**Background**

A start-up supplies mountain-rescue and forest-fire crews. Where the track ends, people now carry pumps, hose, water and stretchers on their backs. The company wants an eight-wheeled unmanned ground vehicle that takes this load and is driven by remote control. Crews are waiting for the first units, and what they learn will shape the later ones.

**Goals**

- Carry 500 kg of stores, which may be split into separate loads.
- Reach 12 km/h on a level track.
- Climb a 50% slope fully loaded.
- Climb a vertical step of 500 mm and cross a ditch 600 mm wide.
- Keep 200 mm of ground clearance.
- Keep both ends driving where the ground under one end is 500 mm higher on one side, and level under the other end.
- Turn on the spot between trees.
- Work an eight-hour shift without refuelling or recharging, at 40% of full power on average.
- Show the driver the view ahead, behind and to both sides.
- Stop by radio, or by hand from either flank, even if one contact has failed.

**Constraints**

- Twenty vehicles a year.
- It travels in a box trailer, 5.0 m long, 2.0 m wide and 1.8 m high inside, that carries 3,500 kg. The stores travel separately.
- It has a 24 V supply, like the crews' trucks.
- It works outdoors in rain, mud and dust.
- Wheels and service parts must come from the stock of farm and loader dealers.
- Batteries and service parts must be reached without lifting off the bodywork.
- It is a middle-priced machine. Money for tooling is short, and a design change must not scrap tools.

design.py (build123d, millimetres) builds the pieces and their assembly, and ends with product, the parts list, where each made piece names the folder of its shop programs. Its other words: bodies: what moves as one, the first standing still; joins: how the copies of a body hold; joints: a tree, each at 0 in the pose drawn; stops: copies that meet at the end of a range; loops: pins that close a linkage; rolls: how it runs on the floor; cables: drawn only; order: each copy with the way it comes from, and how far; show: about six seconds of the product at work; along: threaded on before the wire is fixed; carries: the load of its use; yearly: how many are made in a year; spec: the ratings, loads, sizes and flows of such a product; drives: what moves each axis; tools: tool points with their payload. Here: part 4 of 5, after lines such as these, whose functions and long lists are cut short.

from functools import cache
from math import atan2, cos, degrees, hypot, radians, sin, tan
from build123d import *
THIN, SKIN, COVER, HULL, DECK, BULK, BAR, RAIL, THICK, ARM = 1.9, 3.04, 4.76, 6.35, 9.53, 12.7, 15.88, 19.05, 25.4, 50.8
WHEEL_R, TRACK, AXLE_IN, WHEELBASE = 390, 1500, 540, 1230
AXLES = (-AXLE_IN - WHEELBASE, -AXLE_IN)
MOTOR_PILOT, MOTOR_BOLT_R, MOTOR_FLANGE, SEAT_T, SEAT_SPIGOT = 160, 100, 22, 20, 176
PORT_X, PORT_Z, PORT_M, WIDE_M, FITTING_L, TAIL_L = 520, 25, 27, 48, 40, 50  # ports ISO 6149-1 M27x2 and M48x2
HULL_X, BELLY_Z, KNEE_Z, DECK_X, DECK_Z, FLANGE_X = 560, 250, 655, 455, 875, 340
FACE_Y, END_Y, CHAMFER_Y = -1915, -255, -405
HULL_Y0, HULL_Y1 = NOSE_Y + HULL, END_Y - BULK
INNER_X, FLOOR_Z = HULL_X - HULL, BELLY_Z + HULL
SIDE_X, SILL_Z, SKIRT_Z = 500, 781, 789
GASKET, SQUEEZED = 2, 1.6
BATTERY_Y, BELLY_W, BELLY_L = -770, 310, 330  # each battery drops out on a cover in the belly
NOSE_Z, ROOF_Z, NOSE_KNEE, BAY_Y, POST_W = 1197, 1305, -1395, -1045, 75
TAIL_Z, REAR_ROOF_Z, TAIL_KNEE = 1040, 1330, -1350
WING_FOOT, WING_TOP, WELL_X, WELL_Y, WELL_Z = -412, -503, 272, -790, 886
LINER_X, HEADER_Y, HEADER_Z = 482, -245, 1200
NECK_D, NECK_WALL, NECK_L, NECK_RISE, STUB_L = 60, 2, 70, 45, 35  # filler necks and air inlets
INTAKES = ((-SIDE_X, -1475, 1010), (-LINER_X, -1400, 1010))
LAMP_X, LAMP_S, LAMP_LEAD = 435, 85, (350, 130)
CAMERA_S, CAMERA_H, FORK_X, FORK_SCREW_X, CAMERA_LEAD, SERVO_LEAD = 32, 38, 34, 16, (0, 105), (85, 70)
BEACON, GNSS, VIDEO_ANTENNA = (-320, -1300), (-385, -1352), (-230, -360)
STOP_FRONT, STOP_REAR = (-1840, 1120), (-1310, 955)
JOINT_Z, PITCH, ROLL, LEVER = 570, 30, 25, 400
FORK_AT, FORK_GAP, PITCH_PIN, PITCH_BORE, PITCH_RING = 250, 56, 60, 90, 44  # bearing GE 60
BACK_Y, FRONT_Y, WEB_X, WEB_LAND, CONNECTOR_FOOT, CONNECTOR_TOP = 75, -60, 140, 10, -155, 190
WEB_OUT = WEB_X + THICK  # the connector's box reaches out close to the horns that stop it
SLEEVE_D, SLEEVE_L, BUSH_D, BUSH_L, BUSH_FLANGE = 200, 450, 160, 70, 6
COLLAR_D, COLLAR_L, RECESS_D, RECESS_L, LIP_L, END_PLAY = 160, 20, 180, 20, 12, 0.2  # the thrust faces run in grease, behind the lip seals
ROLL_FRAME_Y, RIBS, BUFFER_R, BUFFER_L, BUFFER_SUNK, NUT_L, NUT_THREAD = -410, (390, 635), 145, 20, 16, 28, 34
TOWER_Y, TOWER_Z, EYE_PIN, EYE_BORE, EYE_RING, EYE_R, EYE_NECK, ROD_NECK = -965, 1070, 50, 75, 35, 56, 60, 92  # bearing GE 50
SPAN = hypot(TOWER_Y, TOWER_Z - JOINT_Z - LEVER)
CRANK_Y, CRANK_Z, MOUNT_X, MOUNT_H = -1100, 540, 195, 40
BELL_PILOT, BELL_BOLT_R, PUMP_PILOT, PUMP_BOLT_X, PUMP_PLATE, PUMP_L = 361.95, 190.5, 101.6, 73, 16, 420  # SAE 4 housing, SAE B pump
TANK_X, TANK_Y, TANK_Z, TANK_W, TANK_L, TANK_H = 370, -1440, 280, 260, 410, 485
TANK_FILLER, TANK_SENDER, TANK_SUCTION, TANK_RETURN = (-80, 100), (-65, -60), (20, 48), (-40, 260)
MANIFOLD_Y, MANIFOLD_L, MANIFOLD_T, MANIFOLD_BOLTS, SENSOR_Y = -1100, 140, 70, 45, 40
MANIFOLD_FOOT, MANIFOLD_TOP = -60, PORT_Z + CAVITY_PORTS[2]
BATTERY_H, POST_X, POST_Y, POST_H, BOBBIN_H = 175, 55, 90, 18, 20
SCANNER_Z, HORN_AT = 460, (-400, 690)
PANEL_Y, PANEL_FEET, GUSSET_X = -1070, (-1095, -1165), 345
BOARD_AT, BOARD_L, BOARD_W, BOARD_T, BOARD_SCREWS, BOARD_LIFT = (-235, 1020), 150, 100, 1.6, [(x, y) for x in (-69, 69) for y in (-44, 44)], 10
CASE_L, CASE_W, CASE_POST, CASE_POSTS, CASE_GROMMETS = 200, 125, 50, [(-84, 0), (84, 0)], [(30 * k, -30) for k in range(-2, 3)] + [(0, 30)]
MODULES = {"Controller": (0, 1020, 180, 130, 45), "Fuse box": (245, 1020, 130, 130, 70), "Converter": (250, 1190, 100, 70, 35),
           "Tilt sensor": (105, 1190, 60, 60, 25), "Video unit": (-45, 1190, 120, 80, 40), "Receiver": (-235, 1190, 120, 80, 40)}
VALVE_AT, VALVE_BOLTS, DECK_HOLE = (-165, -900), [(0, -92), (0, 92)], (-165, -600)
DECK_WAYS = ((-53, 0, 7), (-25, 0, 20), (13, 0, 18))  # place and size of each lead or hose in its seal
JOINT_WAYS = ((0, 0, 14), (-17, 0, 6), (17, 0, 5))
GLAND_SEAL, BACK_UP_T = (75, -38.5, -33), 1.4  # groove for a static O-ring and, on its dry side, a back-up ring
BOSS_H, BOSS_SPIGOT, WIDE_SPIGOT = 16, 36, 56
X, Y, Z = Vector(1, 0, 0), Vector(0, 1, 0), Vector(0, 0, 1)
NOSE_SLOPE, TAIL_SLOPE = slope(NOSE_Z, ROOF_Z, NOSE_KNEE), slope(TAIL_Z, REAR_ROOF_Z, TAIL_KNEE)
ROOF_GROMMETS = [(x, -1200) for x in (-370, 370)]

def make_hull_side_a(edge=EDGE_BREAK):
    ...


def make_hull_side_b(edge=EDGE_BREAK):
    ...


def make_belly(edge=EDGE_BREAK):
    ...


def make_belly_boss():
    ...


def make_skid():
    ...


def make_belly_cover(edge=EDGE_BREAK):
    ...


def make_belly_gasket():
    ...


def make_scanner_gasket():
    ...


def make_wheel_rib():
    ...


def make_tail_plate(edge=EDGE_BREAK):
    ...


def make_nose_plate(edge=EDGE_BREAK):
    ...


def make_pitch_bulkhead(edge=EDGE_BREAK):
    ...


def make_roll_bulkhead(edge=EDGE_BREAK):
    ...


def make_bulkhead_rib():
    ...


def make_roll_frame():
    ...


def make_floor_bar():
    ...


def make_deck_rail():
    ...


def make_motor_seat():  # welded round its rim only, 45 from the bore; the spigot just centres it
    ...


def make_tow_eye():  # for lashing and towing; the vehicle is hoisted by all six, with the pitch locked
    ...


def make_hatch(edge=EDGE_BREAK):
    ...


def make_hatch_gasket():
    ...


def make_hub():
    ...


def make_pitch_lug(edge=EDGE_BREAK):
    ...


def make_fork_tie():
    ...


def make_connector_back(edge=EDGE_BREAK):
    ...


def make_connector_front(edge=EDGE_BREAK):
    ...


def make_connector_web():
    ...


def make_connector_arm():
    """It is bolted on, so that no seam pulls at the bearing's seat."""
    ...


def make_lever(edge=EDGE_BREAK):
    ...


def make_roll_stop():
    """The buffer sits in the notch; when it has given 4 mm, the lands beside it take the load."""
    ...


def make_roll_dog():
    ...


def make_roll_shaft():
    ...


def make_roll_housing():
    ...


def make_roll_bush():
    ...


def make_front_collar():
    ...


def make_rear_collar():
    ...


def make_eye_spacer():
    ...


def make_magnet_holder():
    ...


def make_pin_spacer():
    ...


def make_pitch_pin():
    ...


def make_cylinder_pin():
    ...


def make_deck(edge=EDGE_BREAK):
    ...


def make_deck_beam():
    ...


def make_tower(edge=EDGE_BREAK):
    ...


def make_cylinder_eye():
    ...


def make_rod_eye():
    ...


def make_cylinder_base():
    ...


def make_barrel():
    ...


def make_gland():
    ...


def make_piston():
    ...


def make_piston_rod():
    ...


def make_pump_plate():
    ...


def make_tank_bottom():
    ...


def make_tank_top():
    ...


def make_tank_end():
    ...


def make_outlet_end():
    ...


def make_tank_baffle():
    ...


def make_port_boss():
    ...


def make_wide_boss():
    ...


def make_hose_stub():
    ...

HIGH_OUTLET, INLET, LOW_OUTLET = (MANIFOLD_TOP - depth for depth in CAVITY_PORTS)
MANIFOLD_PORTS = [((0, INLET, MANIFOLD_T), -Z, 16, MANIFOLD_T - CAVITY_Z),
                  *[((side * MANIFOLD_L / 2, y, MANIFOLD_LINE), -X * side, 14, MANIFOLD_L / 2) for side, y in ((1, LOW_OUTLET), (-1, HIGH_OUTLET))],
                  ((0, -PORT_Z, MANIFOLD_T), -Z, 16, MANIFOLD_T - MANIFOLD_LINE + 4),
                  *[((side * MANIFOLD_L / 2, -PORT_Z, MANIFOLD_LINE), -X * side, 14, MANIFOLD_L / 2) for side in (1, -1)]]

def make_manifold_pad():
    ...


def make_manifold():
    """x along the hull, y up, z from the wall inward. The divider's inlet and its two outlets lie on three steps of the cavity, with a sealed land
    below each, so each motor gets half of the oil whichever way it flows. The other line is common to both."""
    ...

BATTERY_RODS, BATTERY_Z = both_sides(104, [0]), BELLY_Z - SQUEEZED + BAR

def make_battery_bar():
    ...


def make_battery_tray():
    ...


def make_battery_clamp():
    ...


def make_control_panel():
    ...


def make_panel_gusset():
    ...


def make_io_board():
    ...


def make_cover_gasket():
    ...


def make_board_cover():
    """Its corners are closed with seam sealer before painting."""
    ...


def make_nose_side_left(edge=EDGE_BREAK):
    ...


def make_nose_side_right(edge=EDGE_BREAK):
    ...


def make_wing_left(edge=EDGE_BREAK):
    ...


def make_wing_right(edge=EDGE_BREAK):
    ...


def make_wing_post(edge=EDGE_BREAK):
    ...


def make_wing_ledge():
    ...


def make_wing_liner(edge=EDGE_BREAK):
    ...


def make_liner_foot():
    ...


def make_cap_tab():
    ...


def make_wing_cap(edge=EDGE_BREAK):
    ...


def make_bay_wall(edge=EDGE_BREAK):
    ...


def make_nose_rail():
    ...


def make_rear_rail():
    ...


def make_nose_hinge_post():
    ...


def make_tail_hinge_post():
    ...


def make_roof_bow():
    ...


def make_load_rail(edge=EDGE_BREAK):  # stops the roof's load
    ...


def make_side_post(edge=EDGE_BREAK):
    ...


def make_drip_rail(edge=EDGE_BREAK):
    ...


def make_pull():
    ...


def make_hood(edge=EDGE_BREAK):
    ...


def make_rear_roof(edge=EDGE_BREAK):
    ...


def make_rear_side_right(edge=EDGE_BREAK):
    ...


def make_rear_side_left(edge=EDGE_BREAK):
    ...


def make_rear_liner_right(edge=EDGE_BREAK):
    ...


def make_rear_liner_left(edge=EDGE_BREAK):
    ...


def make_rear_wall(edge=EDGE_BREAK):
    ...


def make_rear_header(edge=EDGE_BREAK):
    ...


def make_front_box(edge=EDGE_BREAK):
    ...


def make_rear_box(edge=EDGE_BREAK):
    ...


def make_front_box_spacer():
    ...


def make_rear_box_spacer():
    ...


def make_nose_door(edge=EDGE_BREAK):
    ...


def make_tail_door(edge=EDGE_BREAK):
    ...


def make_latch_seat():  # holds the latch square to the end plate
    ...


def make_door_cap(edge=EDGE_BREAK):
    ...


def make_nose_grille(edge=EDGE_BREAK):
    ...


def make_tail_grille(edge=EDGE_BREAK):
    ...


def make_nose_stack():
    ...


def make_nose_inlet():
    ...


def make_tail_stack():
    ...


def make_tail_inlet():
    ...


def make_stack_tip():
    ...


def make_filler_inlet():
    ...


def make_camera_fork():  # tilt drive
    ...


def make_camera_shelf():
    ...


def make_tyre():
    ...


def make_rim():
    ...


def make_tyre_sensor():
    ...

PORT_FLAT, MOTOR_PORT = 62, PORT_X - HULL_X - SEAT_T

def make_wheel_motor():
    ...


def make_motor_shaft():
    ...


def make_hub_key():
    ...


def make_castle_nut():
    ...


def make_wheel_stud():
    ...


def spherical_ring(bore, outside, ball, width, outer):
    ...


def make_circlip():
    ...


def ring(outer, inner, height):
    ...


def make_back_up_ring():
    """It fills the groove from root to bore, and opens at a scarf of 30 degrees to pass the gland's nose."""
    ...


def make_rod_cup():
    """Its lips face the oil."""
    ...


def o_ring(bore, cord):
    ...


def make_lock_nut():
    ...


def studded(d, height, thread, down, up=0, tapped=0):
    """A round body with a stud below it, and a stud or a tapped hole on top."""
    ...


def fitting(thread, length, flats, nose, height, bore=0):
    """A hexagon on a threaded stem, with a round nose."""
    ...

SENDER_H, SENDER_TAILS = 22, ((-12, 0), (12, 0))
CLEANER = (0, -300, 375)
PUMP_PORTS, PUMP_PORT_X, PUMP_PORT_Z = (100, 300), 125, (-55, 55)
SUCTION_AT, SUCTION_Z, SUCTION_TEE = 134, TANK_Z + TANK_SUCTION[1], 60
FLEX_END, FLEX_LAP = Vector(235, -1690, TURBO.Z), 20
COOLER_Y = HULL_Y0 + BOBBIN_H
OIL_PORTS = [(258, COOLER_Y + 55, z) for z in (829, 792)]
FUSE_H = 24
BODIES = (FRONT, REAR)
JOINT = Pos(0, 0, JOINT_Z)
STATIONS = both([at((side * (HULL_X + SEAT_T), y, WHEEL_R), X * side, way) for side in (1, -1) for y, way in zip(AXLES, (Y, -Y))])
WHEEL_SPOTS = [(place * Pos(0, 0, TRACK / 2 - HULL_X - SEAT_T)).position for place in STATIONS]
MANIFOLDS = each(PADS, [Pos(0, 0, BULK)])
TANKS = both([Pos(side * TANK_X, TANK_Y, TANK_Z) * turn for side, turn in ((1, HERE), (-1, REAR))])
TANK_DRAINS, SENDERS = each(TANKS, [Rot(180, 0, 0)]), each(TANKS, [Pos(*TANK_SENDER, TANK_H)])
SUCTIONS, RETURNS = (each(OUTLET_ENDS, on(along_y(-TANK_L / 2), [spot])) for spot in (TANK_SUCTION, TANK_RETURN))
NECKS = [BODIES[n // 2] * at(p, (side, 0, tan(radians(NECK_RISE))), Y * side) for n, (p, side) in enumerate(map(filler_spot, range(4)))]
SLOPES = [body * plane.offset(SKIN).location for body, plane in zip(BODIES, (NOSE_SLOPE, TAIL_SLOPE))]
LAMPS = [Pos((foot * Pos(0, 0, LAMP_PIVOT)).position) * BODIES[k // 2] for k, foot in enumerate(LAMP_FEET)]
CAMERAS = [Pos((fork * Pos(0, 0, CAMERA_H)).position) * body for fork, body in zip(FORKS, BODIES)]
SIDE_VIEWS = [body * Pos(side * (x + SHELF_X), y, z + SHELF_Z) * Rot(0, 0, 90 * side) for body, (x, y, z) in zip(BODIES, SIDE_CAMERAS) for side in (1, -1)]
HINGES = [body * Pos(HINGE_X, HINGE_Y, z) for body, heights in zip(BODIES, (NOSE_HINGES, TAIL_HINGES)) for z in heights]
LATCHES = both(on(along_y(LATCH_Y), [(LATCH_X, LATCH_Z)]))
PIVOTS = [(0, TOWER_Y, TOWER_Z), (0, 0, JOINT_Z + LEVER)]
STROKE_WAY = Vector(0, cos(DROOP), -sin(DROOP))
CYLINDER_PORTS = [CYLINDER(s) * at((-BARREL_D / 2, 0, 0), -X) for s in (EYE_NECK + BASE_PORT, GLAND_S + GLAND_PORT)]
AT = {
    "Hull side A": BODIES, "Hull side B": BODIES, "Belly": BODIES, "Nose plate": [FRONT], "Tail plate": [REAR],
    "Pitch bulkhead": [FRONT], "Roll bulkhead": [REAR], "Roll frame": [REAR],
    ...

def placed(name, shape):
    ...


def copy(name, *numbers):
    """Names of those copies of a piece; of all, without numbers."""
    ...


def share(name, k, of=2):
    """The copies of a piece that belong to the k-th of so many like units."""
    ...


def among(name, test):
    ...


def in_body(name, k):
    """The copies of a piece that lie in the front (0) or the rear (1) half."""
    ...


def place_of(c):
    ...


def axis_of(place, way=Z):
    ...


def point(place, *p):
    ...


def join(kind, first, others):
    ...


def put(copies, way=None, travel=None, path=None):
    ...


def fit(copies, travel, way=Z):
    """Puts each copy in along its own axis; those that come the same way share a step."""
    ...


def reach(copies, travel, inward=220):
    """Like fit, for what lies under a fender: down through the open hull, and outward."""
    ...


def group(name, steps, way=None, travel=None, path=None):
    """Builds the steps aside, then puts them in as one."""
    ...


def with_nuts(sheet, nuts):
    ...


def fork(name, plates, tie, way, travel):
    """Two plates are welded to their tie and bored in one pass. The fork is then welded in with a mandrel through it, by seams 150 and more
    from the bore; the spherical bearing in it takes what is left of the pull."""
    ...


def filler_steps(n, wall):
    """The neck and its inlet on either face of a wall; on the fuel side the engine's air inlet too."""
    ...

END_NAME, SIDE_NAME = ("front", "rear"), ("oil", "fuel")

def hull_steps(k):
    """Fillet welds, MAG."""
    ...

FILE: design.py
def tank_steps(n):
    """Seam-welded tight."""
    k, oil = n // 2 + 1, n % 2 == 0
    bottom, top, baffle, drain, sender, stub = (f"{name}-{n + 1}" for name in ("Tank bottom", "Tank top", "Tank baffle", "Port boss", "Wide boss", "Hose stub"))
    ends, ports = [f"Tank end-{n + 1}", f"Outlet end-{k}" if oil else f"Tank end-{k + 4}"], [f"Port boss-{k + 4}", f"Wide boss-{k + 4}"] * oil
    join("weld", bottom, [top, baffle, drain] + ends)
    join("weld", top, ends + [sender, stub])
    join("weld", ends[1], ports)
    screwed = [f"Drain plug-{n + 1}"] + [f"{name}-{k}" for name in (("Level sender", "Tank fitting", "Oil filter") if oil else ("Fuel sender",))]
    steps = put(bottom) + put(baffle, Z, 500) + put(top, -axis_of(TANKS[n], X), 300) + fit(ends, 30, -Y)
    return steps + fit([drain, sender, stub] + ports, 20) + fit(screwed, 510)


def battery_steps(m):
    n = m + 1
    join("weld", f"Battery bar-{n}", [f"Belly cover-{n}", f"Battery tray-{n}"])
    steps = put(f"Belly cover-{n}")
    for name in ("Battery bar", "Battery tray", "Belly gasket", "Battery", "Battery clamp"):
        steps += put(f"{name}-{n}", Z, 50)
    if m % 2 == 0:
        join("clamp", f"Battery-{n}", [f"Terminal fuse-{m // 2 + 1}"])
        steps += put(f"Terminal fuse-{m // 2 + 1}", Z, 20)
    return steps + fit(share("Battery bolt", m, 4), 210)


def power_steps(k):
    y, n = axis_of(BODIES[k], Y), k + 1
    pump = put(f"Pump plate-{n}") + put(f"Tandem pump-{n}", y, 60)
    for screw in share("Pump screw", k):
        pump += put(screw, path=[y * 36, X * place_of(screw).position.X * 2])
    steps = put(f"Engine-{n}") + put(f"Coupling-{n}", y, 40) + fit(share("Coupling screw", k), 40)
    steps += group(f"{END_NAME[k]} pump", pump, y, 50)
    for bolt in share("Bell bolt", k):
        steps += put(bolt, path=[y * 112, X * (250 if place_of(bolt).position.X > 0 else -250)])
    steps += put(("Gear pump-1", "Pump cover-1")[k], y, 40) + fit(share("Gear pump screw", k), 30)
    return steps + put(f"Flex pipe-{n}", axis_of(BODIES[k], X), 30) + fit(share("Silencer screw", k), 25)


def panel_steps(k):
    y, n = axis_of(BODIES[k], Y), k + 1
    posts, nuts = share("Board standoff", k) + share("Cover pillar", k), in_body("Module nut", k)
    grommets = in_body("Cover grommet", k) + in_body("Blind grommet", k)
    join("weld", f"Control panel-{n}", nuts + share("Panel gusset", k))
    join("press", f"Control panel-{n}", posts)
    join("snap", f"Board cover-{n}", grommets)
    steps = put(f"Control panel-{n}") + put(share("Panel gusset", k), -y, 120) + fit(nuts, 10) + put(posts, y, 60)
    steps += put([c for name in MODULES for c in in_body(name, k)], -y, 130) + fit(in_body("Module screw", k), 15)
    steps += put(f"IO board-{n}", -y, 130) + fit(share("Board screw", k), 12)
    steps += put(f"Cover gasket-{n}", -y, 130) + put(f"Board cover-{n}", -y, 130)
    return steps + fit(share("Cover screw", k), 15) + fit(grommets, 10)


def chassis_steps(k):
    x, y, n, end = axis_of(BODIES[k], X), axis_of(BODIES[k], Y), k + 1, END_NAME[k]
    steps = hull_steps(k)
    if k == 0:
        join("snap", "Pitch bulkhead-1", ["Bulkhead grommet-1"])
        steps += put("Bulkhead grommet-1", Y, 30) + put("Scanner gasket-1", Y, 20) + put("Scanner-1", Y, 20)
        steps += fit(copy("Scanner screw"), 15) + reach(copy("Horn"), 15)
    else:
        join("press", "Roll housing-1", copy("Roll bush") + copy("Grease seal"))
        steps += fit(copy("Roll bush"), 100) + put("Grease seal-1", -Y, 20) + put("Grease seal-2", Y, 20) + fit(copy("Grease nipple", 5), 10)
        steps += group("connector", connector_steps(), -Y, 500) + put("Rear collar-1", Y, 60) + put("Roll nut-1", Y, 40)
    steps += fit(share("Panel mount", k), 25) + reach(share("Bobbin nut", k), 20) + fit(share("Seat seal", k), 15)
    for w in range(4 * k + 1, 4 * k + 5):
        join("snap", f"Motor seat-{w}", [f"Seat seal-{w}"])  # the O-ring springs into its groove
        steps += fit([f"Wheel motor-{w}", f"Motor shaft-{w}"], 220)
    steps += fit(share("Motor screw", k), 45) + reach(copy("Port fitting")[8 * k:8 * k + 8], 35, 300)
    for side, way in enumerate((-x, x)):
        m = 2 * k + side
        manifold = put(f"Manifold-{m + 1}") + fit(copy("Port fitting")[16 + 6 * m:22 + 6 * m] + [f"Flow divider-{m + 1}"] + share("Pressure sensor", m, 4), 60)
        steps += group(f"{end} manifold {side + 1}", manifold, path=[way * 330, Z * 600]) + reach(share("Manifold screw", m, 4), 90, 180)
        steps += group(f"{end} battery {side + 1}", battery_steps(m), -Z, 230)
        steps += group(f"{end} {SIDE_NAME[side]} tank", tank_steps(m), path=[way * 250, Z * 650])
    steps += fit(share("Lowering screw", k), 245) + fit(share("Belly bolt", k) + share("Belly plug", k), 25) + reach(share("Tank bolt", k), 150, 150)
    join("glue", f"Cooler-{n}", [f"Cooler seal-{n}"])
    cooler = put(f"Cooler-{n}") + put(f"Cooler seal-{n}", -y, 20) + fit(share("Cooler mount", k), 15)
    steps += group(f"{end} cooler", cooler, path=[y * 10, Z * 600]) + fit(share("Cooler bolt", k), 20)
    steps += fit(share("Engine mount", k), 20) + group(f"{end} power pack", power_steps(k), Z, 700)
    for nut in share("Mount nut", k):
        steps += put(nut, path=[Z * 30, x * 3, Z * 700])
    join("clamp", f"Flex pipe-{n}", [f"Silencer-{n}"])
    steps += put(f"Silencer-{n}", path=[-y * (FLEX_LAP + 2), Z * 300]) + fit(share("Silencer bolt", k), 20)
    steps += put(f"Air cleaner-{n}", Z, 100) + fit(share("Cleaner bolt", k), 25)
    if k == 0:
        join("weld", "Deck-1", copy("Tower") + copy("Deck beam"))
        for side, rail in enumerate(copy("Deck rail")):
            join("press", rail, share("Deck dowel", side))
        join("snap", "Deck-1", ["Edge guard-1"])
        deck = put("Deck-1") + fork("tower", copy("Tower"), 3, Z, 50) + put(copy("Deck beam"), -Z, 50) + put("Edge guard-1", Z, 20)
        steps += group("deck", deck, Z, 150)
        steps += fit(copy("Deck bolt"), 40) + fit(copy("Deck dowel"), 40) + put("Pitch valve-1", Z, 200) + fit(copy("Valve bolt"), 25)
    return steps + group(f"{end} panel", panel_steps(k), Z, 250) + fit(share("Panel bolt", k), 15)


def connector_steps():
    """Fillet welds, MAG. The box of plates, webs and lever is bored lying flat, before stops and arms go on."""
    between = copy("Lever") + copy("Connector web")
    join("weld", "Connector back-1", between + copy("Roll stop"))
    join("glue", "Roll shaft-1", ["Front collar-1"])  # retaining compound
    join("press", "Roll shaft-1", ["Shaft plug-1"])
    join("weld", "Connector front-1", between)
    steps = put("Connector back-1") + fork("lever", copy("Lever"), 4, -Y, 30) + put("Connector front-1", -Y, 30) + put(copy("Connector web"), Z, 300)
    steps += put(copy("Roll stop"), Y, 30) + put(copy("Connector arm"), -Y, 30) + fit(copy("Arm bolt"), 55) + fit(copy("Roll buffer"), 20)
    steps += put("Roll shaft-1", -Y, 680) + fit(copy("Shaft screw"), 45) + put("Angle sensor-1", path=[X * 2, Z * 250]) + fit(copy("Sensor screw"), 20)
    for n, way in ((1, X), (2, -X)):
        join("press", f"Connector arm-{n}", [f"Pitch bearing outer-{n}"])
        join("snap", f"Connector arm-{n}", share("Circlip", n - 1))
        steps += put([f"Pitch bearing outer-{n}", f"Pitch bearing inner-{n}"], way, 60)
    steps += put(copy("Circlip", 1, 3), X, 15) + put(copy("Circlip", 2, 4), -X, 15) + fit(copy("Pin spacer"), 15)
    return steps + put("Front collar-1", Y, 500) + put("Shaft plug-1", -Y, 120)


def cylinder_steps():
    """The base and its eye are MAG welded, the base with its port on the barrel's mark: that is where the gland's port ends when it is screwed tight.
    The guide rings and the back-up ring are split, and spring into their grooves."""
    join("weld", "Cylinder base-1", ["Barrel-1", "Cylinder eye-1"])
    way = STROKE_WAY
    join("snap", "Gland-1", ["Rod guide-1", "Back-up ring-1"])
    join("snap", "Piston-1", copy("Piston guide"))
    gland = put("Gland-1") + put("Back-up ring-1", -way, 15) + put("Bore seal-1", -way, 15)
    gland += put("Rod guide-1", -way, 90) + put("Rod seal-1", way, 25) + put("Wiper-1", way, 15)
    piston = put("Piston-1") + put("Piston seal-1", way, 30) + put("Piston guide-1", -way, 30) + put("Piston guide-2", way, 20) + put("Neck seal-1", way, 10)
    inside = put("Piston rod-1") + put("Rod eye-1", way, 45) + group("gland", gland, -way, 400) + group("piston", piston, -way, 60)
    inside += fit(["Piston screw-1", "Eye screw-1"], 25)
    steps = put("Barrel-1") + put("Cylinder base-1", -way, 20) + put("Cylinder eye-1", -way, 20) + group("rod", inside, way, 320)
    for n, eye in ((1, "Cylinder eye-1"), (2, "Rod eye-1")):
        join("press", eye, [f"Eye bearing outer-{n}"])
        steps += put([f"Eye bearing outer-{n}", f"Eye bearing inner-{n}"], X, 50)
    return steps + fit(copy("Eye spacer"), 15) + fit(copy("Cylinder fitting"), 15)


def door_steps(k, wall, post, rail):
    x, y, n = axis_of(BODIES[k], X), axis_of(BODIES[k], Y), k + 1
    door, mesh = (("Nose door-1", "Nose grille-1"), ("Tail door-1", "Tail grille-1"))[k]
    join("weld", door, [mesh, f"Door cap-{n}", f"Latch seat-{n}"] + share("Hinge socket", k))
    join("weld", wall, [post] + share("Hinge pin", k))
    join("weld", post, [rail])
    seal = ("Nose door seal-1", "Tail door seal-1")[k]
    join("glue", mesh, [seal])
    leaf = put(door) + put(mesh, y, 40) + put(f"Door cap-{n}", Z, 20) + put(f"Latch seat-{n}", -y, 20)
    steps = put(post, path=[-x * 60, -y * 100]) + group(f"{END_NAME[k]} door", leaf, -y, 40)
    for pair in zip(share("Hinge pin", k), share("Hinge socket", k)):
        steps += put(list(pair), -y, 30)
    steps += put(seal, y, 30)
    return steps + fit([f"Latch body-{n}", f"Latch handle-{n}"], 40) + fit([f"Panel nut-{n}"], 30) + fit([f"Latch cam-{n}"], 15, -Z) + fit([f"Cam screw-{n}"], 15)


def front_housing_steps():
    """Stitch-welded."""
    nuts = among("Roof nut", lambda p: abs(p.X) < WELL_X)
    join("weld", "Bay wall-1", copy("Wing liner") + nuts)
    steps = put("Bay wall-1") + fit(nuts, 10) + put(copy("Wing liner"), Y, 30) + put(copy("Liner foot"), -Z, 20) + put(copy("Cap tab"), Z, 20)
    for n, hand, way in ((1, "left", X), (2, "right", -X)):
        join("weld", f"Wing {hand}-1", [f"Wing liner-{n}", f"Nose side {hand}-1", f"Drip rail-{n}", f"Wing post-{n}", f"Wing ledge-{n}"])
        join("weld", f"Wing liner-{n}", [f"Liner foot-{n}"] + share("Cap tab", n - 1))  # the foot is tacked with the housing standing on the hull
        join("weld", f"Nose side {hand}-1", [f"Nose rail-{n}", f"Side post-{n}", f"Pull-{n}"])
        nuts = among("Roof nut", lambda p: p.dot(way) > WELL_X and NOSE_KNEE < p.Y < 0) + share("Weld nut", n - 1, 4) + share("Shelf nut", n - 1, 4)
        steps += group(f"{hand} wing", with_nuts(f"Wing {hand}-1", nuts), way, 80)
        nuts = among("Roof nut", lambda p: p.dot(way) > WELL_X and p.Y < NOSE_KNEE)
        steps += group(f"{hand} nose side", with_nuts(f"Nose side {hand}-1", nuts), way, 90) + put(f"Nose rail-{n}", -way, 120)
        steps += put([f"Drip rail-{n}", f"Side post-{n}", f"Pull-{n}", f"Wing ledge-{n}"], way, 60) + put(f"Wing post-{n}", way, 30)
        steps += filler_steps(n - 1, ("Wing left-1", "Nose side right-1")[n - 1])
    steps += fit(copy("Side screw"), 25) + fit(copy("Side nut"), 20)
    return steps + door_steps(0, "Nose side left-1", "Nose hinge post-1", "Nose rail-1")


def rear_housing_steps():
    """Stitch-welded. Loose eyes in the roof's nuts lift it while the roof is off."""
    steps = []
    for n, hand, way in ((1, "left", X), (2, "right", -X)):
        frame, liner = f"Rear side {hand}-1", f"Rear liner {hand}-1"
        join("weld", frame, [liner, "Rear wall-1", "Rear header-1"])
        nuts = share("Weld nut", 4 - n, 4)
        join("weld", liner, [f"Rear rail-{n}", f"Pull-{5 - n}"] + nuts)
        wall = with_nuts(frame, among("Roof nut", lambda p: p.dot(way) > 0 and p.Y > 0) + share("Shelf nut", 4 - n, 4))
        wall += put(liner, -way, 90) + put(nuts, -way, 20) + put(f"Rear rail-{n}", -way, 100)
        wall += put(f"Pull-{5 - n}", way, 30) + filler_steps(4 - n, liner)
        steps += wall + put("Rear wall-1", -X, 60) if n == 1 else group("right wall", wall, way, 100)
    return steps + put("Rear header-1", Z, 150) + door_steps(1, "Rear side right-1", "Tail hinge post-1", "Rear rail-2")


def roof_steps(k):
    x, up, n = axis_of(BODIES[k], X), axis_of(SLOPES[k]), k + 1
    top, stack, inlet = (("Hood-1", "Nose stack-1", "Nose inlet-1"), ("Rear roof-1", "Tail stack-1", "Tail inlet-1"))[k]
    join("weld", stack, [top, f"Stack tip-{n}"])
    join("weld", top, [inlet] + in_body("Roof bow", k) + in_body("Load rail", k))
    join("snap", top, share("Grommet", k))
    join("press", f"End camera-{n}", [f"Servo output-{n}", f"Camera pivot-{n}"])
    steps = put(top) + put(stack, Z, 30) + put(inlet, -Z, 30) + fit([f"Stack tip-{n}"], 30)
    steps += fit(in_body("Roof bow", k), 20, -Z) + fit(in_body("Load rail", k), 20) + fit(share("Grommet", k), 10)
    for m in (2 * k + 1, 2 * k + 2):
        steps += put([f"Lamp {part}-{m}" for part in ("foot", "housing", "lens")], up, 30)
    steps += put(["Beacon base-1", "Beacon lens-1"], Z, 20) + put("GNSS antenna-1", Z, 20) if k == 0 else put("Video antenna-1", Z, 20)
    steps += fit(share("Lamp nut", k) + in_body("Antenna nut", k), 20)
    steps += put(f"Camera fork-{n}", up, 20) + fit(share("Fork screw", k), 20) + fit(share("Fork nut", k), 15) + put(f"End camera-{n}", up, 60)
    return steps + put([f"Servo-{n}", f"Servo output-{n}"], x, 20) + fit(share("Servo screw", k), 10) + put(f"Camera pivot-{n}", -x, 20)


def cover_steps(k):
    end, kind = END_NAME[k], ("Front", "Rear")[k]
    steps = group(f"{end} housing", (front_housing_steps, rear_housing_steps)[k](), Z, 800)
    steps += fit(copy("Rail bolt") if k else copy("Housing bolt") + copy("Foot bolt"), 20)
    steps += fit(in_body("Stop button", k), 60)
    for nut in copy("Panel nut", 4, 5) if k else copy("Panel nut", 3):
        steps += put(nut, path=[axis_of(place_of(nut)) * 100, Z * 400])
    join("clamp", f"Intake cap-{k + 1}", [f"Hose stub-{2 * k + 5}"])
    steps += fit(share("Filler cap", k) + [f"Intake cap-{k + 1}"], 25)
    if k == 0:
        join("glue", "Bay wall-1", ["Bay seal-1"])
        steps += put("Bay seal-1", path=[Z * 60, Y * 1])
    steps += group(f"{end} roof", roof_steps(k), Z, 400) + (put(copy("Wing cap"), Z, 20) if k == 0 else []) + fit(in_body("Roof screw", k), 15)
    for side in (0, 1):
        box, spacers, m = f"{kind} box-{side + 1}", share(f"{kind} box spacer", side), 2 * k + side
        way = axis_of(place_of(box))
        join("weld", box, spacers)
        camera = put(f"Camera shelf-{m + 1}") + put(f"Side camera-{m + 1}", Z, 20) + fit(share("Camera screw", m, 4), 15)
        steps += group(f"{end} side camera {side + 1}", camera, way, 40) + fit(share("Shelf screw", m, 4), 15)
        steps += group(f"{end} box {side + 1}", put(box) + put(spacers, -way, 130), way, 110) + fit(share(f"{kind} box bolt", side), 150)
    return steps + fit(share("Hatch gasket", k), 20) + fit(share("Hatch", k), 20) + fit(share("Hatch bolt", k), 15)


def wheel_steps(w):
    way, studs = axis_of(STATIONS[w]), share("Wheel stud", w, 8)
    join("press", f"Hub-{w + 1}", studs)
    steps = fit([f"Hub key-{w + 1}"], 20, X) + group(f"hub {w + 1}", put(f"Hub-{w + 1}") + fit(studs, 45), way, 100) + fit([f"Castle nut-{w + 1}"], 35)
    return steps + put([f"{part}-{w + 1}" for part in ("Rim", "Tyre", "Tyre sensor")], way, 200) + fit(share("Wheel nut", w, 8), 25)


join("glue", "Magnet holder-1", ["Pitch pin-1", "Magnet-1"])
ORDER = chassis_steps(0) + group("rear body", chassis_steps(1), Y, 200)
ORDER += group("sensed pin", put("Pitch pin-1") + put("Magnet holder-1", -X, 20) + put("Magnet-1", -X, 10), X, 120)
ORDER += fit(["Pitch pin-2"], 120) + fit(copy("Pin bolt", 1, 2, 3, 4), 35)
ORDER += group("cylinder", cylinder_steps(), Z, 150) + fit(copy("Cylinder pin"), 100)
ORDER += fit(copy("Pin bolt", 5, 6, 7, 8), 35) + fit(copy("Grease nipple", 1, 2, 3, 4), 10)
ORDER += cover_steps(0) + cover_steps(1) + [step for w in range(8) for step in wheel_steps(w)]

# ---------------------------------------------------------------- what moves

WHEELS = [f"{'left' if spot.X > 0 else 'right'} wheel {1 + sorted({round(s.Y) for s in WHEEL_SPOTS}).index(round(spot.Y))}" for spot in WHEEL_SPOTS]
MOVING = {
    "connector": [c for name in ("Connector back", "Connector front", "Connector web", "Connector arm", "Lever", "Roll stop", "Roll buffer",
                                 "Roll shaft", "Shaft screw", "Roll nut", "Front collar", "Rear collar", "Shaft plug", "Arm bolt", "Pitch bearing outer",
                                 "Circlip", "Angle sensor", "Sensor screw") for c in copy(name)]
    + ["Cylinder pin-2", "Eye bearing inner-2", "Grease nipple-4", "Fork tie-4"] + copy("Pin bolt", 7, 8) + copy("Eye spacer", 3, 4),
    "barrel": ["Barrel-1", "Cylinder base-1", "Gland-1", "Cylinder eye-1", "Eye bearing outer-1", "Bore seal-1", "Rod guide-1", "Rod seal-1", "Wiper-1"]
    + ["Back-up ring-1"] + copy("Cylinder fitting"),
    "rod": ["Piston rod-1", "Piston-1", "Piston screw-1", "Neck seal-1", "Piston seal-1", "Rod eye-1", "Eye screw-1", "Eye bearing outer-2"] + copy("Piston guide"),
    **{wheel: [c for name in ("Motor shaft", "Hub key", "Hub", "Castle nut", "Wheel stud", "Wheel nut", "Rim", "Tyre", "Tyre sensor") for c in share(name, w, 8)]
       for w, wheel in enumerate(WHEELS)},
    **{f"{end} camera": [f"{name}-{k + 1}" for name in ("End camera", "Servo output", "Camera pivot")] for k, end in enumerate(END_NAME)},
    **{f"{end} latch": [f"{name}-{k + 1}" for name in ("Latch handle", "Latch cam", "Cam screw")] for k, end in enumerate(END_NAME)},
    **{f"{end} door": [f"{kind} door-1", f"{kind} grille-1", f"{kind} door seal-1"] + share("Hinge socket", k)
       + [f"{name}-{k + 1}" for name in ("Door cap", "Latch seat", "Latch body", "Panel nut")]
       for k, (end, kind) in enumerate(zip(END_NAME, ("Nose", "Tail")))},
}
ELSEWHERE = {c for copies in MOVING.values() for c in copies}
REAR_COPIES = [c for name in AT for c, place in zip(copy(name), AT[name])
               if c not in ELSEWHERE and (place.position.Y > 1 or place.position.length < 1 and axis_of(place, Y).Y < 0 or name == "Roll dog")]


def span_at(pitch):
    """Length of the cylinder between its pins."""
    return hypot(-LEVER * sin(radians(pitch)) - TOWER_Y, JOINT_Z + LEVER * cos(radians(pitch)) - TOWER_Z)


DOOR_SWING = 142.1  # until the door lies against the tow eye


def hinge(name, carrier, moves, origin, axis, limits=None, **more):
    return {"name": name, "type": "hinge", "on": carrier, "moves": moves, "at": list(origin), "axis": list(axis), **({"range": limits} if limits else {}), **more}


JOINTS = [
    # What holds the pitch is the oil that the counterbalance valves shut in on both sides of the piston's seal
    hinge("pitch", "front", "connector", JOINT.position, X, [-PITCH, PITCH], holds_by=["Piston seal-1", "Barrel-1"]),
    # The roll joint is passive and free at any pitch: the ground turns it. On a level floor that takes one body raised, hence "after"
    hinge("twist", "connector", "rear", JOINT.position, Y, [-ROLL, ROLL], holds_by="load", after={"pitch": PITCH}),
    hinge("cylinder pivot", "front", "barrel", PIVOTS[0], X),
    {"name": "stroke", "type": "slide", "on": "barrel", "moves": "rod", "at": list(PIVOTS[0]), "axis": list(STROKE_WAY),
     "range": [span_at(PITCH) - SPAN, span_at(-PITCH) - SPAN]},
    *[hinge(wheel, END_NAME[w // 4], wheel, WHEEL_SPOTS[w], X) for w, wheel in enumerate(WHEELS)],
    *[hinge(f"{end} camera tilt", end, f"{end} camera", CAMERAS[k].position, axis_of(BODIES[k], -X), [-30, 30]) for k, end in enumerate(END_NAME)],
    # The cam holds a door shut; open, it stays where it is put, on its two friction hinges.
    *[hinge(f"{end} door", end, f"{end} door", HINGES[2 * k].position, Z, [0, DOOR_SWING], after={f"{end} latch": 90}, holds_by=[f"Latch cam-{k + 1}", plate_])
      for k, (end, plate_) in enumerate(zip(END_NAME, ("Nose plate-1", "Tail plate-1")))],
    *[hinge(f"{end} latch", f"{end} door", f"{end} latch", LATCHES[k].position, axis_of(LATCHES[k], -Z), [0, 90],
            holds_by=[f"Latch handle-{k + 1}", f"Latch body-{k + 1}"]) for k, end in enumerate(END_NAME)],
]

# ---------------------------------------------------------------- hoses and wiring
#
# Each body has the same rails:
#   24 V: two 12 V 60 Ah batteries in series and the 55 A alternator. From a 300 A fuse on the plus post, 50 mm2 to the fuse box's 250 A isolator
#     and on to the starter; minus on the engine.
#   24 V switched, through the two stop contactors, 40 A: pump controls and the engine's fuel solenoid.
#   12 V 10 A, from the converter: video unit, cameras, scanner and receiver.
#   Oil: each half of the tandem pump feeds one side's manifold and its two wheel motors, with up to 105 l/min and up to 25 MPa, but not both at once:
#     the controller holds the load to the engine's 36 kW. The gear pump gives 20 MPa to the pitch valve, whose return joins the pump's case drain.
#     Charge and gear pump draw 79 l/min through a bore of 38, at 1.2 m/s. The motors drain into the pump's case, and that drains by a bore of 25
#     through cooler and filter into the tank, below the oil's level.
# Drivers and inputs, each on a cable of its own:
#   Controller (15 A fuse): two pump controls 1.2 A, engine, two work lamps 1.1 A, beacon 0.5 A, horn 2 A, camera servo 1 A;
#     four speed pickups, four pressure sensors and two level senders; on CAN the tilt sensor, angle sensor, video unit, receiver and IO board.
#     Tyre sensors send by radio.
#   IO board (5 A fuse): the pitch valve's raise, lower and float coils and the brake valve, 0.8 A each, behind its two stop relays.
#     A suppressor clamps both CAN lines at their plug.
#   Fuse box (40 A fuse): cooler fan 25 A on 6 mm2, through a relay that the controller switches.
#   Video unit: three cameras each; in front the scanner, at the rear the antenna. An Ethernet lead through the joint links the two.
# Stop: the three buttons and the receiver's radio stop lie in one two-channel loop, chained in the fuse boxes, that holds the relays of both boards,
#   and each relay holds a contactor of its own. The relays are force-guided and read back one by one.
#   When the loop opens the pumps centre, the spring brakes close, the cylinder locks and the fuel is cut.
#   Loop, CAN, Ethernet and 24 V pass through the roll shaft.
# Each lead is one sheath with all its cores. Plugs, hose ferrules and the clips that hold leads and hoses every 300 mm are not drawn

SAME = None
BEND = 3.2  # bend radius in diameters
FRONT_ROW, BACK_ROW, ROOF_ROW = -1200, -1220, -1240  # planes in which leads drop past the control panel
DROP_X, JOINT_SAG = 208, 30  # the joint's thin leads drop clear of the exhaust manifold; all hang slack at the pitch pin
UNDER_DECK, BATTERY_POST = 760, BATTERY_Z + SKIN + BATTERY_H
PUMP_Y = CRANK_Y + PUMP_PLATE


def laid(k, d, corners):
    """Points and directions along corners in body k, rounded off; SAME keeps a coordinate."""
    path = [Vector(corners[0])]
    for corner in corners[1:]:
        path.append(Vector(*(old if new is SAME else new for old, new in zip(path[-1], corner))))
    path = [point(BODIES[k], p) for p in path]
    ways = [(b - a).normalized() for a, b in zip(path, path[1:])]
    marks = [(path[0], ways[0])]
    for p, a, b in zip(path[1:], ways, ways[1:]):
        run = BEND * d * tan(radians(a.get_angle(b)) / 2)
        marks += [(p - a * run, a), (p + b * run, b)]
    return [[END_NAME[k], list(p), list(way)] for p, way in marks + [(path[-1], ways[-1])]]


def backward(through):
    return [[body, p, [-v for v in way]] for body, p, way in through[::-1]]


def moving(body, p, way):
    return [[body, list(p), list(way)]]


def cable(d, through, finish="black rubber"):
    return {"d": d, "finish": finish, "through": through}


def socket(name, along, row=0):
    x, z, depth = *MODULES[name][:2], MODULES[name][4]
    return (x + along, PANEL_Y - SKIN - depth, z + 9 * row)


def board_plug(n):
    return (BOARD_AT[0] + CASE_GROMMETS[n][0], PANEL_Y - BOARD_LIFT - BOARD_T, BOARD_AT[1] + CASE_GROMMETS[n][1])


def to(x=SAME, y=SAME, z=SAME):
    return (x, y, z)


def hoses(k):
    """Diameter and corners of the hoses of body k."""
    local = lambda place, *p: tuple(point(BODIES[k] * place, *p))
    inlet, block_end, motor_end = INNER_X - BULK - MANIFOLD_T - FITTING_L, MANIFOLD_L / 2 + FITTING_L, PORT_FLAT + FITTING_L
    for side in (1, -1):
        divided = (INLET, *(LOW_OUTLET, HIGH_OUTLET)[::side])
        for hand, port, heights in zip((-1, 1), PUMP_PORT_Z, ((-PORT_Z,) * 3, divided)):
            (feed, outer, inner), motor = (WHEEL_R + z for z in heights), WHEEL_R + hand * PORT_Z
            drop = [to(y=-1300), to(y=-1550, z=motor)] * (outer > motor + 1)
            yield 30, [(side * PORT_X, MANIFOLD_Y - block_end, outer), *drop, to(y=AXLES[0] + motor_end)]
            # the inner motor faces the other way, so its hoses cross: both wheels of a side then turn alike
            yield 30, [(side * PORT_X, MANIFOLD_Y + block_end, inner), to(y=-975), to(x=side * (PORT_X + 16 * hand), y=-905), to(y=-730, z=2 * WHEEL_R - motor),
                       to(x=side * PORT_X, y=-657), to(y=AXLES[1] - motor_end)]
            start, (near, far) = (side * PUMP_PORT_X, PUMP_Y + PUMP_PORTS[side < 0], CRANK_Z + port), (200, 385) if side > 0 else (-235, -235)
            yield 30, [start, to(x=near), (far, MANIFOLD_Y, feed), to(x=side * inlet)]
        for x, turn, outer, inner in ((535, 112, -1018, -735), (518, 120, -1036, -717)):  # brake release, and the motors' case drain
            yield 10, [(side * 60, outer, CRANK_Z - 99), to(z=279), to(x=side * turn), to(x=side * (turn + 55), y=outer + 68), to(x=side * x),
                       to(y=AXLES[0]), to(z=WHEEL_R - 78)]
            yield 10, [(side * 60, inner, CRANK_Z - 99), to(z=279), to(x=side * (x - 380)), to(y=inner + 186), to(x=side * x), to(z=WHEEL_R - 78)]
        neck, stub = NECKS[2 * k + (side < 0)], local(TANKS[2 * k + (side < 0)], *TANK_FILLER, TANK_H + STUB_L)
        end = local(neck, 0, 0, -NECK_L)
        yield 68, [stub, to(z=end[2] - abs(end[0] - stub[0]) * tan(radians(NECK_RISE))), end]  # filler
    x, y, z = INTAKES[k]
    swerve = [to(x=-283), to(x=-394, y=y)] * (k == 0)
    yield 68, [(-215, CRANK_Y + CLEANER[1], z), *swerve, to(x=x + SKIN + STUB_L)]  # outside air to the air cleaner
    yield 56, [local(SUCTIONS[k], 0, 0, BOSS_H + TAIL_L), to(y=PUMP_Y + SUCTION_AT), to(x=SUCTION_TEE)]
    yield 35, [(70, -915, CRANK_Z + 99), to(z=OIL_PORTS[0][2]), to(x=372), to(y=OIL_PORTS[0][1]), OIL_PORTS[0]]  # case drain, through the cooler to the filter
    x, y, z = local(RETURNS[k], 0, 55, BOSS_H + 75)
    yield 35, [OIL_PORTS[1], to(x=372), to(y=-1650), to(x=x, y=-1450), to(y=y), to(z=z)]
    feed, leak = (local(SENDERS[2 * k + 1], u, v, BOSS_H + SENDER_H + 15) for u, v in SENDER_TAILS[::-1])  # fuel and leak-off
    yield 10, [feed, to(z=852), to(y=-1300), to(x=-228), to(z=710), to(x=-195)]
    yield 10, [leak, to(z=890), to(y=-1460), to(x=-75)]
    for x, z in ((0, 960), (-150, 530)):  # coolant
        yield 32, [(x, -1700, z), to(y=COOLER_Y + 85)]

def leads(k):
    """Diameter and corners of the wiring of body k."""
    roof_, height = (NOSE_SLOPE, TAIL_SLOPE)[k], (ROOF_Z, REAR_ROOF_Z)[k]
    sloped = lambda x, s, lift: tuple(roof_.from_local_coords((x, s, lift)))
    local = lambda place, *p: tuple(point(BODIES[k] * place, *p))
    top = WHEEL_R + MANIFOLD_TOP
    ends = [(445, AXLES[1] - 25, WHEEL_R + 74), (530, AXLES[0] + 25, WHEEL_R + 74),
            (PORT_X, MANIFOLD_Y + SENSOR_Y, top + 45), (PORT_X, MANIFOLD_Y - SENSOR_Y, top + 45)]
    for n, side in enumerate((1, -1)):
        for lane, (x, y, z) in enumerate(ends):  # speed pickups and pressure sensors
            yield 6, [socket("Controller", side * (77 - 11 * lane), -1), to(y=FRONT_ROW), to(z=970 - 9 * lane), to(x=side * (324 - 10 * lane)),
                      to(z=640 - 12 * lane), to(x=side * x), to(y=y), to(z=z)]
        x, y, z = local(SENDERS[2 * k + n], 0, 14, BOSS_H + SENDER_H)
        yield 5, [socket("Controller", side * 33, -1), to(y=FRONT_ROW), to(z=934), to(x=(237, -225)[n]), to(z=850),
                  *([to(y=-1400), to(x=x), to(y=y)], [to(y=y), to(x=x)])[n], to(z=z)]  # level sender
        yield 6, [socket("Controller", side * 11, -1), to(y=FRONT_ROW), to(z=880), to(y=-1120), to(z=UNDER_DECK),
                  to(y=PUMP_Y + PUMP_PORTS[n] + 15), to(z=CRANK_Z + 120)]
        x, s = side * LAMP_LEAD[0], LAMP_LEAD[1]
        lamp = local(LAMPS[2 * k + n], -side * 46, -7, 40)
        yield 5, [socket("Controller", side * 32, 1), to(y=ROOF_ROW), to(z=1220), to(x=x),
                  sloped(x, 450, -50), sloped(x, s, -50), sloped(x, s, 45), (x, *lamp[1:]), lamp]
        x, y = ROOF_GROMMETS[side > 0]
        video = socket("Video unit", side * 45, 1)
        yield 5, [local(SIDE_VIEWS[2 * k + n], side * 15, 20, 54), to(z=height + 45), to(x=x, y=y), to(z=1240), to(x=video[0]), to(z=video[2]), video]
    x, s = SERVO_LEAD
    yield 5, [socket("Controller", 15, 1), to(y=ROOF_ROW - 20), to(z=1200), to(x=x), sloped(x, 450, -40), sloped(x, s, -40), sloped(x, s, SKIN + CAMERA_H),
              sloped(x, CAMERA_S, SKIN + CAMERA_H), sloped(FORK_X + 30, CAMERA_S, SKIN + CAMERA_H)]
    yield 10, [socket("Controller", 0, 1), to(y=-1260), to(z=CRANK_Z + CLEANER[2])]  # engine
    yield 10, [socket("Fuse box", -50, 1), to(y=COOLER_Y + 143), to(x=30), to(z=788)]  # fan
    yield 10, [(150, -1540, 740), to(y=-1400), to(z=635), to(y=-1300)]  # alternator
    x, y = TANK_X - POST_X, BATTERY_Y - POST_Y  # the battery leads follow their cover down
    yield 14, [(x, BATTERY_Y + POST_Y, BATTERY_POST), to(z=720), to(x=-x), to(z=BATTERY_POST)]
    yield 14, [(x, y, BATTERY_POST + FUSE_H), to(z=700), to(x=TANK_X, y=-1020), to(y=BACK_ROW), to(x=250), to(z=1011), socket("Fuse box", 5, -1)]
    yield 14, [(-x, y, BATTERY_POST), to(z=700), to(x=-TANK_X, y=-1020), to(y=BACK_ROW), to(x=-195)]
    yield 14, [socket("Fuse box", -25, -1), to(y=BACK_ROW), to(z=625), to(x=165)]  # starter
    yield 7, [socket("Fuse box", 0, 1), to(y=-1167), to(z=1090), to(x=77), to(z=1029), socket("Controller", 77, 1)]
    yield 7, [socket("Fuse box", 15, 1), to(y=-1185), to(z=1181), socket("Converter", 10, -1)]
    yield 7, [board_plug(4), to(y=-1182), to(z=1075), to(x=230), to(z=1029), socket("Fuse box", -15, 1)]
    yield 6, [board_plug(3), to(y=-1160), to(x=-77, z=1029), socket("Controller", -77, 1)]
    yield 6, [board_plug(2), to(y=BACK_ROW), to(z=UNDER_DECK - 12), to(y=-874), to(x=-30), to(z=CRANK_Z + 60)]  # brake valve
    yield 5, [socket("Converter", -35, -1), to(y=-1160), to(x=2), socket("Video unit", 47, -1)]
    yield 5, [socket("Tilt sensor", 0), to(y=-1138), to(z=1110), to(x=47), to(z=1029), socket("Controller", 47, 1)]
    yield 5, [socket("Video unit", 0, -1), to(y=-1140), to(z=1130), to(x=-15, z=1080), to(z=1029), socket("Controller", -15, 1)]
    yield 7, [board_plug(5), to(y=-1200), to(z=1125), to(x=285), to(z=1029), socket("Fuse box", 40, 1)]  # stop loop
    if k == 1:
        y, z = STOP_REAR
        yield 6, [board_plug(0), to(y=-1152), to(z=1105), to(x=-400), to(y=y + 5), to(z=z), to(x=45 - LINER_X)]
        yield 6, [(45 - LINER_X, y - 5, z), to(x=-370), to(z=1125), to(x=200), to(x=260, y=y + 30), to(x=400), to(z=z), to(x=412, y=y), to(x=LINER_X - 45)]
        yield 5, [socket("Video unit", -15, 1), to(y=-1160), to(z=1285), to(x=VIDEO_ANTENNA[0]), to(y=VIDEO_ANTENNA[1]), to(z=height + SKIN - 14)]
        return
    yield 6, [board_plug(0), to(y=-1170), to(z=STOP_FRONT[1]), to(x=-345), to(y=STOP_FRONT[0]), to(x=45 - SIDE_X)]
    yield 7, [board_plug(1), to(y=BACK_ROW), to(z=UNDER_DECK), to(y=DECK_HOLE[1]), to(x=DECK_HOLE[0] + DECK_WAYS[0][0]), to(z=1060), to(y=VALVE_AT[1] - 20), to(z=DECK_Z + DECK + 137)]
    yield 6, [socket("Receiver", 0, -1), to(y=-1175), to(z=1140), to(x=297), to(z=1029), socket("Fuse box", 52, 1)]  # radio stop
    yield 5, [socket("Receiver", 45, -1), to(y=-1150), to(x=-92), socket("Video unit", -47, -1)]
    yield 5, [socket("Converter", -20, 1), to(y=-1140), to(z=1240), to(x=-200), to(z=1199), socket("Receiver", 35, 1)]
    yield 5, [(*GNSS, height + SKIN - 14), to(z=1190), to(x=-270), socket("Receiver", -35)]
    yield 5, [(*BEACON, height + SKIN - 14), to(z=1150), to(x=-47), to(z=1029), socket("Controller", -47, 1)]
    yield 5, [socket("Controller", -62, 1), to(y=-1280), to(x=-230), to(z=940), to(y=-1700), to(z=HORN_AT[1]), to(x=HORN_AT[0]), to(y=HULL_Y0 + 45)]
    yield 6, [socket("Video unit", -30, -1), to(y=-1280), to(x=-245), to(y=-1730), to(z=SCANNER_Z), to(x=0), to(y=HULL_Y0 + SQUEEZED + 60)]
    gears, block_ = DECK_HOLE[1], VALVE_AT[1] + 78
    yield 42, [(0, PUMP_Y + SUCTION_AT + SUCTION_TEE, SUCTION_Z), to(y=gears), to(z=CRANK_Z - 52)]  # gear pump to pitch valve, and back
    yield 20, [(-40, gears, CRANK_Z), to(x=DECK_HOLE[0] + DECK_WAYS[1][0]), to(z=945), to(y=block_)]
    yield 18, [(DECK_HOLE[0] + DECK_WAYS[2][0], block_, 945), to(y=gears), to(z=698), to(x=-65, y=-745), to(z=CRANK_Z + 99)]


def flexing():
    """What crosses a joint, each with a slack loop."""
    for k, roof_ in enumerate((NOSE_SLOPE, TAIL_SLOPE)):
        under = [tuple(roof_.from_local_coords(p)) for p in ((0, 450, -40), (*CAMERA_LEAD, -40), (*CAMERA_LEAD, 25))]
        y = axis_of(BODIES[k], Y)
        loop = moving(END_NAME[k], point(SLOPES[k], 0, CAMERA_LEAD[1] - 18, 50), -axis_of(SLOPES[k], Y))
        yield cable(5, laid(k, 5, [socket("Video unit", 30, -1), to(y=-1300)] + under) + loop + moving(f"{END_NAME[k]} camera", point(CAMERAS[k], 0, 26, 0), -y))
    valve_top = DECK_Z + DECK + 90
    to_base = [(-195, -835, valve_top), to(z=1150), to(y=-725), to(z=1095)]
    to_gland = [(-140, -835, valve_top), to(z=1040), (-140, -700, 1010), to(y=-620)]
    for port, corners in zip(CYLINDER_PORTS, (to_base, to_gland)):
        yield cable(14, laid(0, 14, corners) + moving("barrel", point(port, 0, 0, 30), X))
    trunk = [socket("Fuse box", -50, -1), to(y=BACK_ROW), to(z=UNDER_DECK - 8)]
    ethernet = [socket("Video unit", 15, -1), to(y=(FRONT_ROW + BACK_ROW) / 2), to(z=1140), to(x=DROP_X), to(z=UNDER_DECK + 8)]
    for (x, _, d), start, turns in zip(JOINT_WAYS, (trunk, ethernet), ((-470, -625), (-500, -640))):
        halves = [laid(k, d, start + [to(y=turns[k]), to(x=(x, -x)[k]), to(z=JOINT_Z), to(y=(END_Y + 5, -SLEEVE_L)[k])]) for k in (0, 1)]
        sag = moving("front", (x, END_Y / 2, JOINT_Z - JOINT_SAG), Y) + [mark for y in (0, 35) for mark in moving("connector", (x, y, JOINT_Z), Y)]
        yield cable(d, halves[0] + sag + backward(halves[1]))
    inside = [socket("Controller", 62, 1), to(y=ROOF_ROW), to(z=990), to(x=DROP_X), to(z=UNDER_DECK - 8), to(y=-448),
              to(x=JOINT_WAYS[2][0]), to(z=JOINT_Z), to(y=-200), to(x=100)]
    lane = (WEB_OUT + WEB_LAND + FORK_AT - FORK_GAP / 2 - THICK) / 2  # between the connector's box and the inner lug
    yield cable(5, laid(0, 5, inside) + moving("front", (lane, END_Y / 2, JOINT_Z - JOINT_SAG), Y) + moving("connector", (lane, -17, JOINT_Z), Y))


CABLES = [cable(d, laid(k, d, corners)) for k in (0, 1) for d, corners in (*hoses(k), *leads(k))] + list(flexing())


# ---------------------------------------------------------------- product

S355, S235, CRMO, BRONZE, IRON = "structural steel S355", "mild steel S235", "alloy steel 42CrMo4", "phosphor bronze", "ductile iron"
OLIVE, BLACK, GREY, ZINC = "#76814f paint", "#26282a paint", "grey paint", "zinc steel"


def made(folder, material, finish, **more):
    return {"folder": folder, "material": material, "finish": finish, **more}


def bought(what, finish, grams, material, **more):
    return {"bought": what, "finish": finish, "grams": grams, "material": material, **more}


def male(d, pitch, start, end):
    return {"male": True, "d": d, "pitch": pitch, "from": [0, 0, start], "to": [0, 0, end]}


def female(d, pitch, start, end):
    return male(d, pitch, start, end) | {"male": False}


def tapped(d, pitch, mouth, way, depth):
    return {"male": False, "d": d, "pitch": pitch, "from": list(Vector(mouth)), "to": list(Vector(mouth) + way * depth)}


def port_point(n):
    """A point in the fitting on that port of the first manifold."""
    mouth, way = MANIFOLD_PORTS[n][:2]
    return list(point(MANIFOLDS[0], Vector(mouth) - way * 30))


if __name__ == "__main__":
    assembly = Compound(children=[
        *placed("Hull side A", make_hull_side_a()),  # Hull side A
        *placed("Hull side B", make_hull_side_b()),  # Hull side B
        *placed("Belly", make_belly()),  # Belly
        *placed("Nose plate", make_nose_plate()),  # Nose plate
        *placed("Tail plate", make_tail_plate()),  # Tail plate
        *placed("Pitch bulkhead", make_pitch_bulkhead()),  # Pitch bulkhead
        *placed("Roll bulkhead", make_roll_bulkhead()),  # Roll bulkhead
        *placed("Bulkhead rib", make_bulkhead_rib()),  # Bulkhead rib
        *placed("Roll frame", make_roll_frame()),  # Roll frame
        *placed("Floor bar", make_floor_bar()),  # Floor bar
        *placed("Deck rail", make_deck_rail()),  # Deck rail
        *placed("Motor seat", make_motor_seat()),  # Motor seat
        *placed("Tow eye", make_tow_eye()),  # Tow eye
        *placed("Hatch", make_hatch()),  # Hatch
        *placed("Pitch lug", make_pitch_lug()),  # Pitch lug
        *placed("Connector back", make_connector_back()),  # Connector back
        *placed("Connector front", make_connector_front()),  # Connector front
        *placed("Connector web", make_connector_web()),  # Connector web
        *placed("Connector arm", make_connector_arm()),  # Connector arm
        *placed("Lever", make_lever()),  # Lever
        *placed("Roll stop", make_roll_stop()),  # Roll stop
        *placed("Roll dog", make_roll_dog()),  # Roll dog
        *placed("Roll housing", make_roll_housing()),  # Roll housing
        *placed("Deck", make_deck()),  # Deck
        *placed("Tower", make_tower()),  # Tower
        *placed("Rear header", make_rear_header()),  # Rear header
        *placed("Wheel rib", make_wheel_rib()),  # Wheel rib
        *placed("Deck beam", make_deck_beam()),  # Deck beam
        *placed("Belly cover", make_belly_cover()),  # Belly cover
        *placed("Battery bar", make_battery_bar()),  # Battery bar
        *placed("Manifold pad", make_manifold_pad()),  # Manifold pad
        *placed("Hatch gasket", make_hatch_gasket()),  # Hatch gasket
        *placed("Belly gasket", make_belly_gasket()),  # Belly gasket
        *placed("Hub", make_hub()),  # Hub
        *placed("Roll shaft", make_roll_shaft()),  # Roll shaft
        *placed("Roll bush", make_roll_bush()),  # Roll bush
        *placed("Pin spacer", make_pin_spacer()),  # Pin spacer
        *placed("Pitch pin", make_pitch_pin()),  # Pitch pin
        *placed("Cylinder pin", make_cylinder_pin()),  # Cylinder pin
        *placed("Cylinder eye", make_cylinder_eye()),  # Cylinder eye
        *placed("Cylinder base", make_cylinder_base()),  # Cylinder base
        *placed("Barrel", make_barrel()),  # Barrel
        *placed("Gland", make_gland()),  # Gland
        *placed("Piston", make_piston()),  # Piston
        *placed("Piston rod", make_piston_rod()),  # Piston rod
        *placed("Pump plate", make_pump_plate()),  # Pump plate
        *placed("Port boss", make_port_boss()),  # Port boss
        *placed("Manifold", make_manifold()),  # Manifold
        *placed("Battery clamp", make_battery_clamp()),  # Battery clamp
        *placed("IO board", make_io_board()),  # IO board
        *placed("Tank bottom", make_tank_bottom()),  # Tank bottom
        *placed("Tank top", make_tank_top()),  # Tank top
        *placed("Tank end", make_tank_end()),  # Tank end
        *placed("Tank baffle", make_tank_baffle()),  # Tank baffle
        *placed("Nose grille", make_nose_grille()),  # Nose grille
        *placed("Tail grille", make_tail_grille()),  # Tail grille
        *placed("Camera fork", make_camera_fork()),  # Camera fork
        *placed("Nose stack", make_nose_stack()),  # Nose stack
        *placed("Tail stack", make_tail_stack()),  # Tail stack
        *placed("Nose inlet", make_nose_inlet()),  # Nose inlet
        *placed("Tail inlet", make_tail_inlet()),  # Tail inlet
        *placed("Stack tip", make_stack_tip()),  # Stack tip
        *placed("Control panel", make_control_panel()),  # Control panel
        *placed("Panel gusset", make_panel_gusset()),  # Panel gusset
        *placed("Board cover", make_board_cover()),  # Board cover
        *placed("Nose side left", make_nose_side_left()),  # Nose side left
        *placed("Nose side right", make_nose_side_right()),  # Nose side right
        *placed("Wing left", make_wing_left()),  # Wing left
        *placed("Wing right", make_wing_right()),  # Wing right
        *placed("Wing liner", make_wing_liner()),  # Wing liner
        *placed("Wing cap", make_wing_cap()),  # Wing cap
        *placed("Bay wall", make_bay_wall()),  # Bay wall
        *placed("Nose rail", make_nose_rail()),  # Nose rail
        *placed("Rear rail", make_rear_rail()),  # Rear rail
        *placed("Side post", make_side_post()),  # Side post
        *placed("Drip rail", make_drip_rail()),  # Drip rail
        *placed("Pull", make_pull()),  # Pull
        *placed("Hood", make_hood()),  # Hood
        *placed("Rear roof", make_rear_roof()),  # Rear roof
        *placed("Rear side left", make_rear_side_left()),  # Rear side left
        *placed("Rear side right", make_rear_side_right()),  # Rear side right
        *placed("Rear liner left", make_rear_liner_left()),  # Rear liner left
        *placed("Rear liner right", make_rear_liner_right()),  # Rear liner right
        *placed("Rear wall", make_rear_wall()),  # Rear wall
        *placed("Front box", make_front_box()),  # Front box
        *placed("Rear box", make_rear_box()),  # Rear box
        *placed("Front box spacer", make_front_box_spacer()),  # Front box spacer
        *placed("Rear box spacer", make_rear_box_spacer()),  # Rear box spacer
        *placed("Nose door", make_nose_door()),  # Nose door
        *placed("Tail door", make_tail_door()),  # Tail door
        *placed("Door cap", make_door_cap()),  # Door cap
        *placed("Camera shelf", make_camera_shelf()),  # Camera shelf
        *placed("Battery tray", make_battery_tray()),  # Battery tray
        *placed("Nose hinge post", make_nose_hinge_post()),  # Nose hinge post
        *placed("Tail hinge post", make_tail_hinge_post()),  # Tail hinge post
        *placed("Roof bow", make_roof_bow()),  # Roof bow
        *placed("Liner foot", make_liner_foot()),  # Liner foot
        *placed("Cap tab", make_cap_tab()),  # Cap tab
        *placed("Belly boss", make_belly_boss()),  # Belly boss
        *placed("Skid", make_skid()),  # Skid
        *placed("Scanner gasket", make_scanner_gasket()),  # Scanner gasket
        *placed("Cover gasket", make_cover_gasket()),  # Cover gasket
        *placed("Fork tie", make_fork_tie()),  # Fork tie
        *placed("Front collar", make_front_collar()),  # Front collar
        *placed("Rear collar", make_rear_collar()),  # Rear collar
        *placed("Eye spacer", make_eye_spacer()),  # Eye spacer
        *placed("Magnet holder", make_magnet_holder()),  # Magnet holder
        *placed("Rod eye", make_rod_eye()),  # Rod eye
        *placed("Outlet end", make_outlet_end()),  # Outlet end
        *placed("Wide boss", make_wide_boss()),  # Wide boss
        *placed("Hose stub", make_hose_stub()),  # Hose stub
        *placed("Filler inlet", make_filler_inlet()),  # Filler inlet
        *placed("Wing post", make_wing_post()),  # Wing post
        *placed("Wing ledge", make_wing_ledge()),  # Wing ledge
        *placed("Load rail", make_load_rail()),  # Load rail
        *placed("Latch seat", make_latch_seat()),  # Latch seat
        *placed("Tyre", make_tyre()),  # Tyre
        *placed("Rim", make_rim()),  # Rim
        *placed("Tyre sensor", make_tyre_sensor()),  # Tyre sensor
        *placed("Wheel motor", make_wheel_motor()),  # Wheel motor
        *placed("Motor shaft", make_motor_shaft()),  # Motor shaft
        *placed("Hub key", make_hub_key()),  # Hub key
        *placed("Castle nut", make_castle_nut()),  # Castle nut
        *placed("Wheel stud", make_wheel_stud()),  # Wheel stud
        *placed("Pitch bearing outer", spherical_ring(PITCH_PIN, PITCH_BORE, 80, 36, True)),  # Pitch bearing outer
        *placed("Pitch bearing inner", spherical_ring(PITCH_PIN, PITCH_BORE, 80, PITCH_RING, False)),  # Pitch bearing inner
        *placed("Eye bearing outer", spherical_ring(EYE_PIN, EYE_BORE, 66, 28, True)),  # Eye bearing outer
        *placed("Eye bearing inner", spherical_ring(EYE_PIN, EYE_BORE, 66, EYE_RING, False)),  # Eye bearing inner
        *placed("Circlip", make_circlip()),  # Circlip
        *placed("Grease seal", ring(RECESS_D, COLLAR_D, LIP_L)),  # Grease seal
        *placed("Seat seal", o_ring(MOTOR_PILOT, 3)),  # Seat seal
        *placed("Bore seal", o_ring(GLAND_SEAL[0], 3)),  # Bore seal
        *placed("Back-up ring", make_back_up_ring()),  # Back-up ring
        *placed("Rod seal", make_rod_cup()),  # Rod seal
        *placed("Roll nut", make_lock_nut()),  # Roll nut
        *placed("Roll buffer", studded(40, BUFFER_L, 10, 16)),  # Roll buffer
        *placed("Grease nipple", fitting(8, 5.5, 9, 6.5, 10)),  # Grease nipple
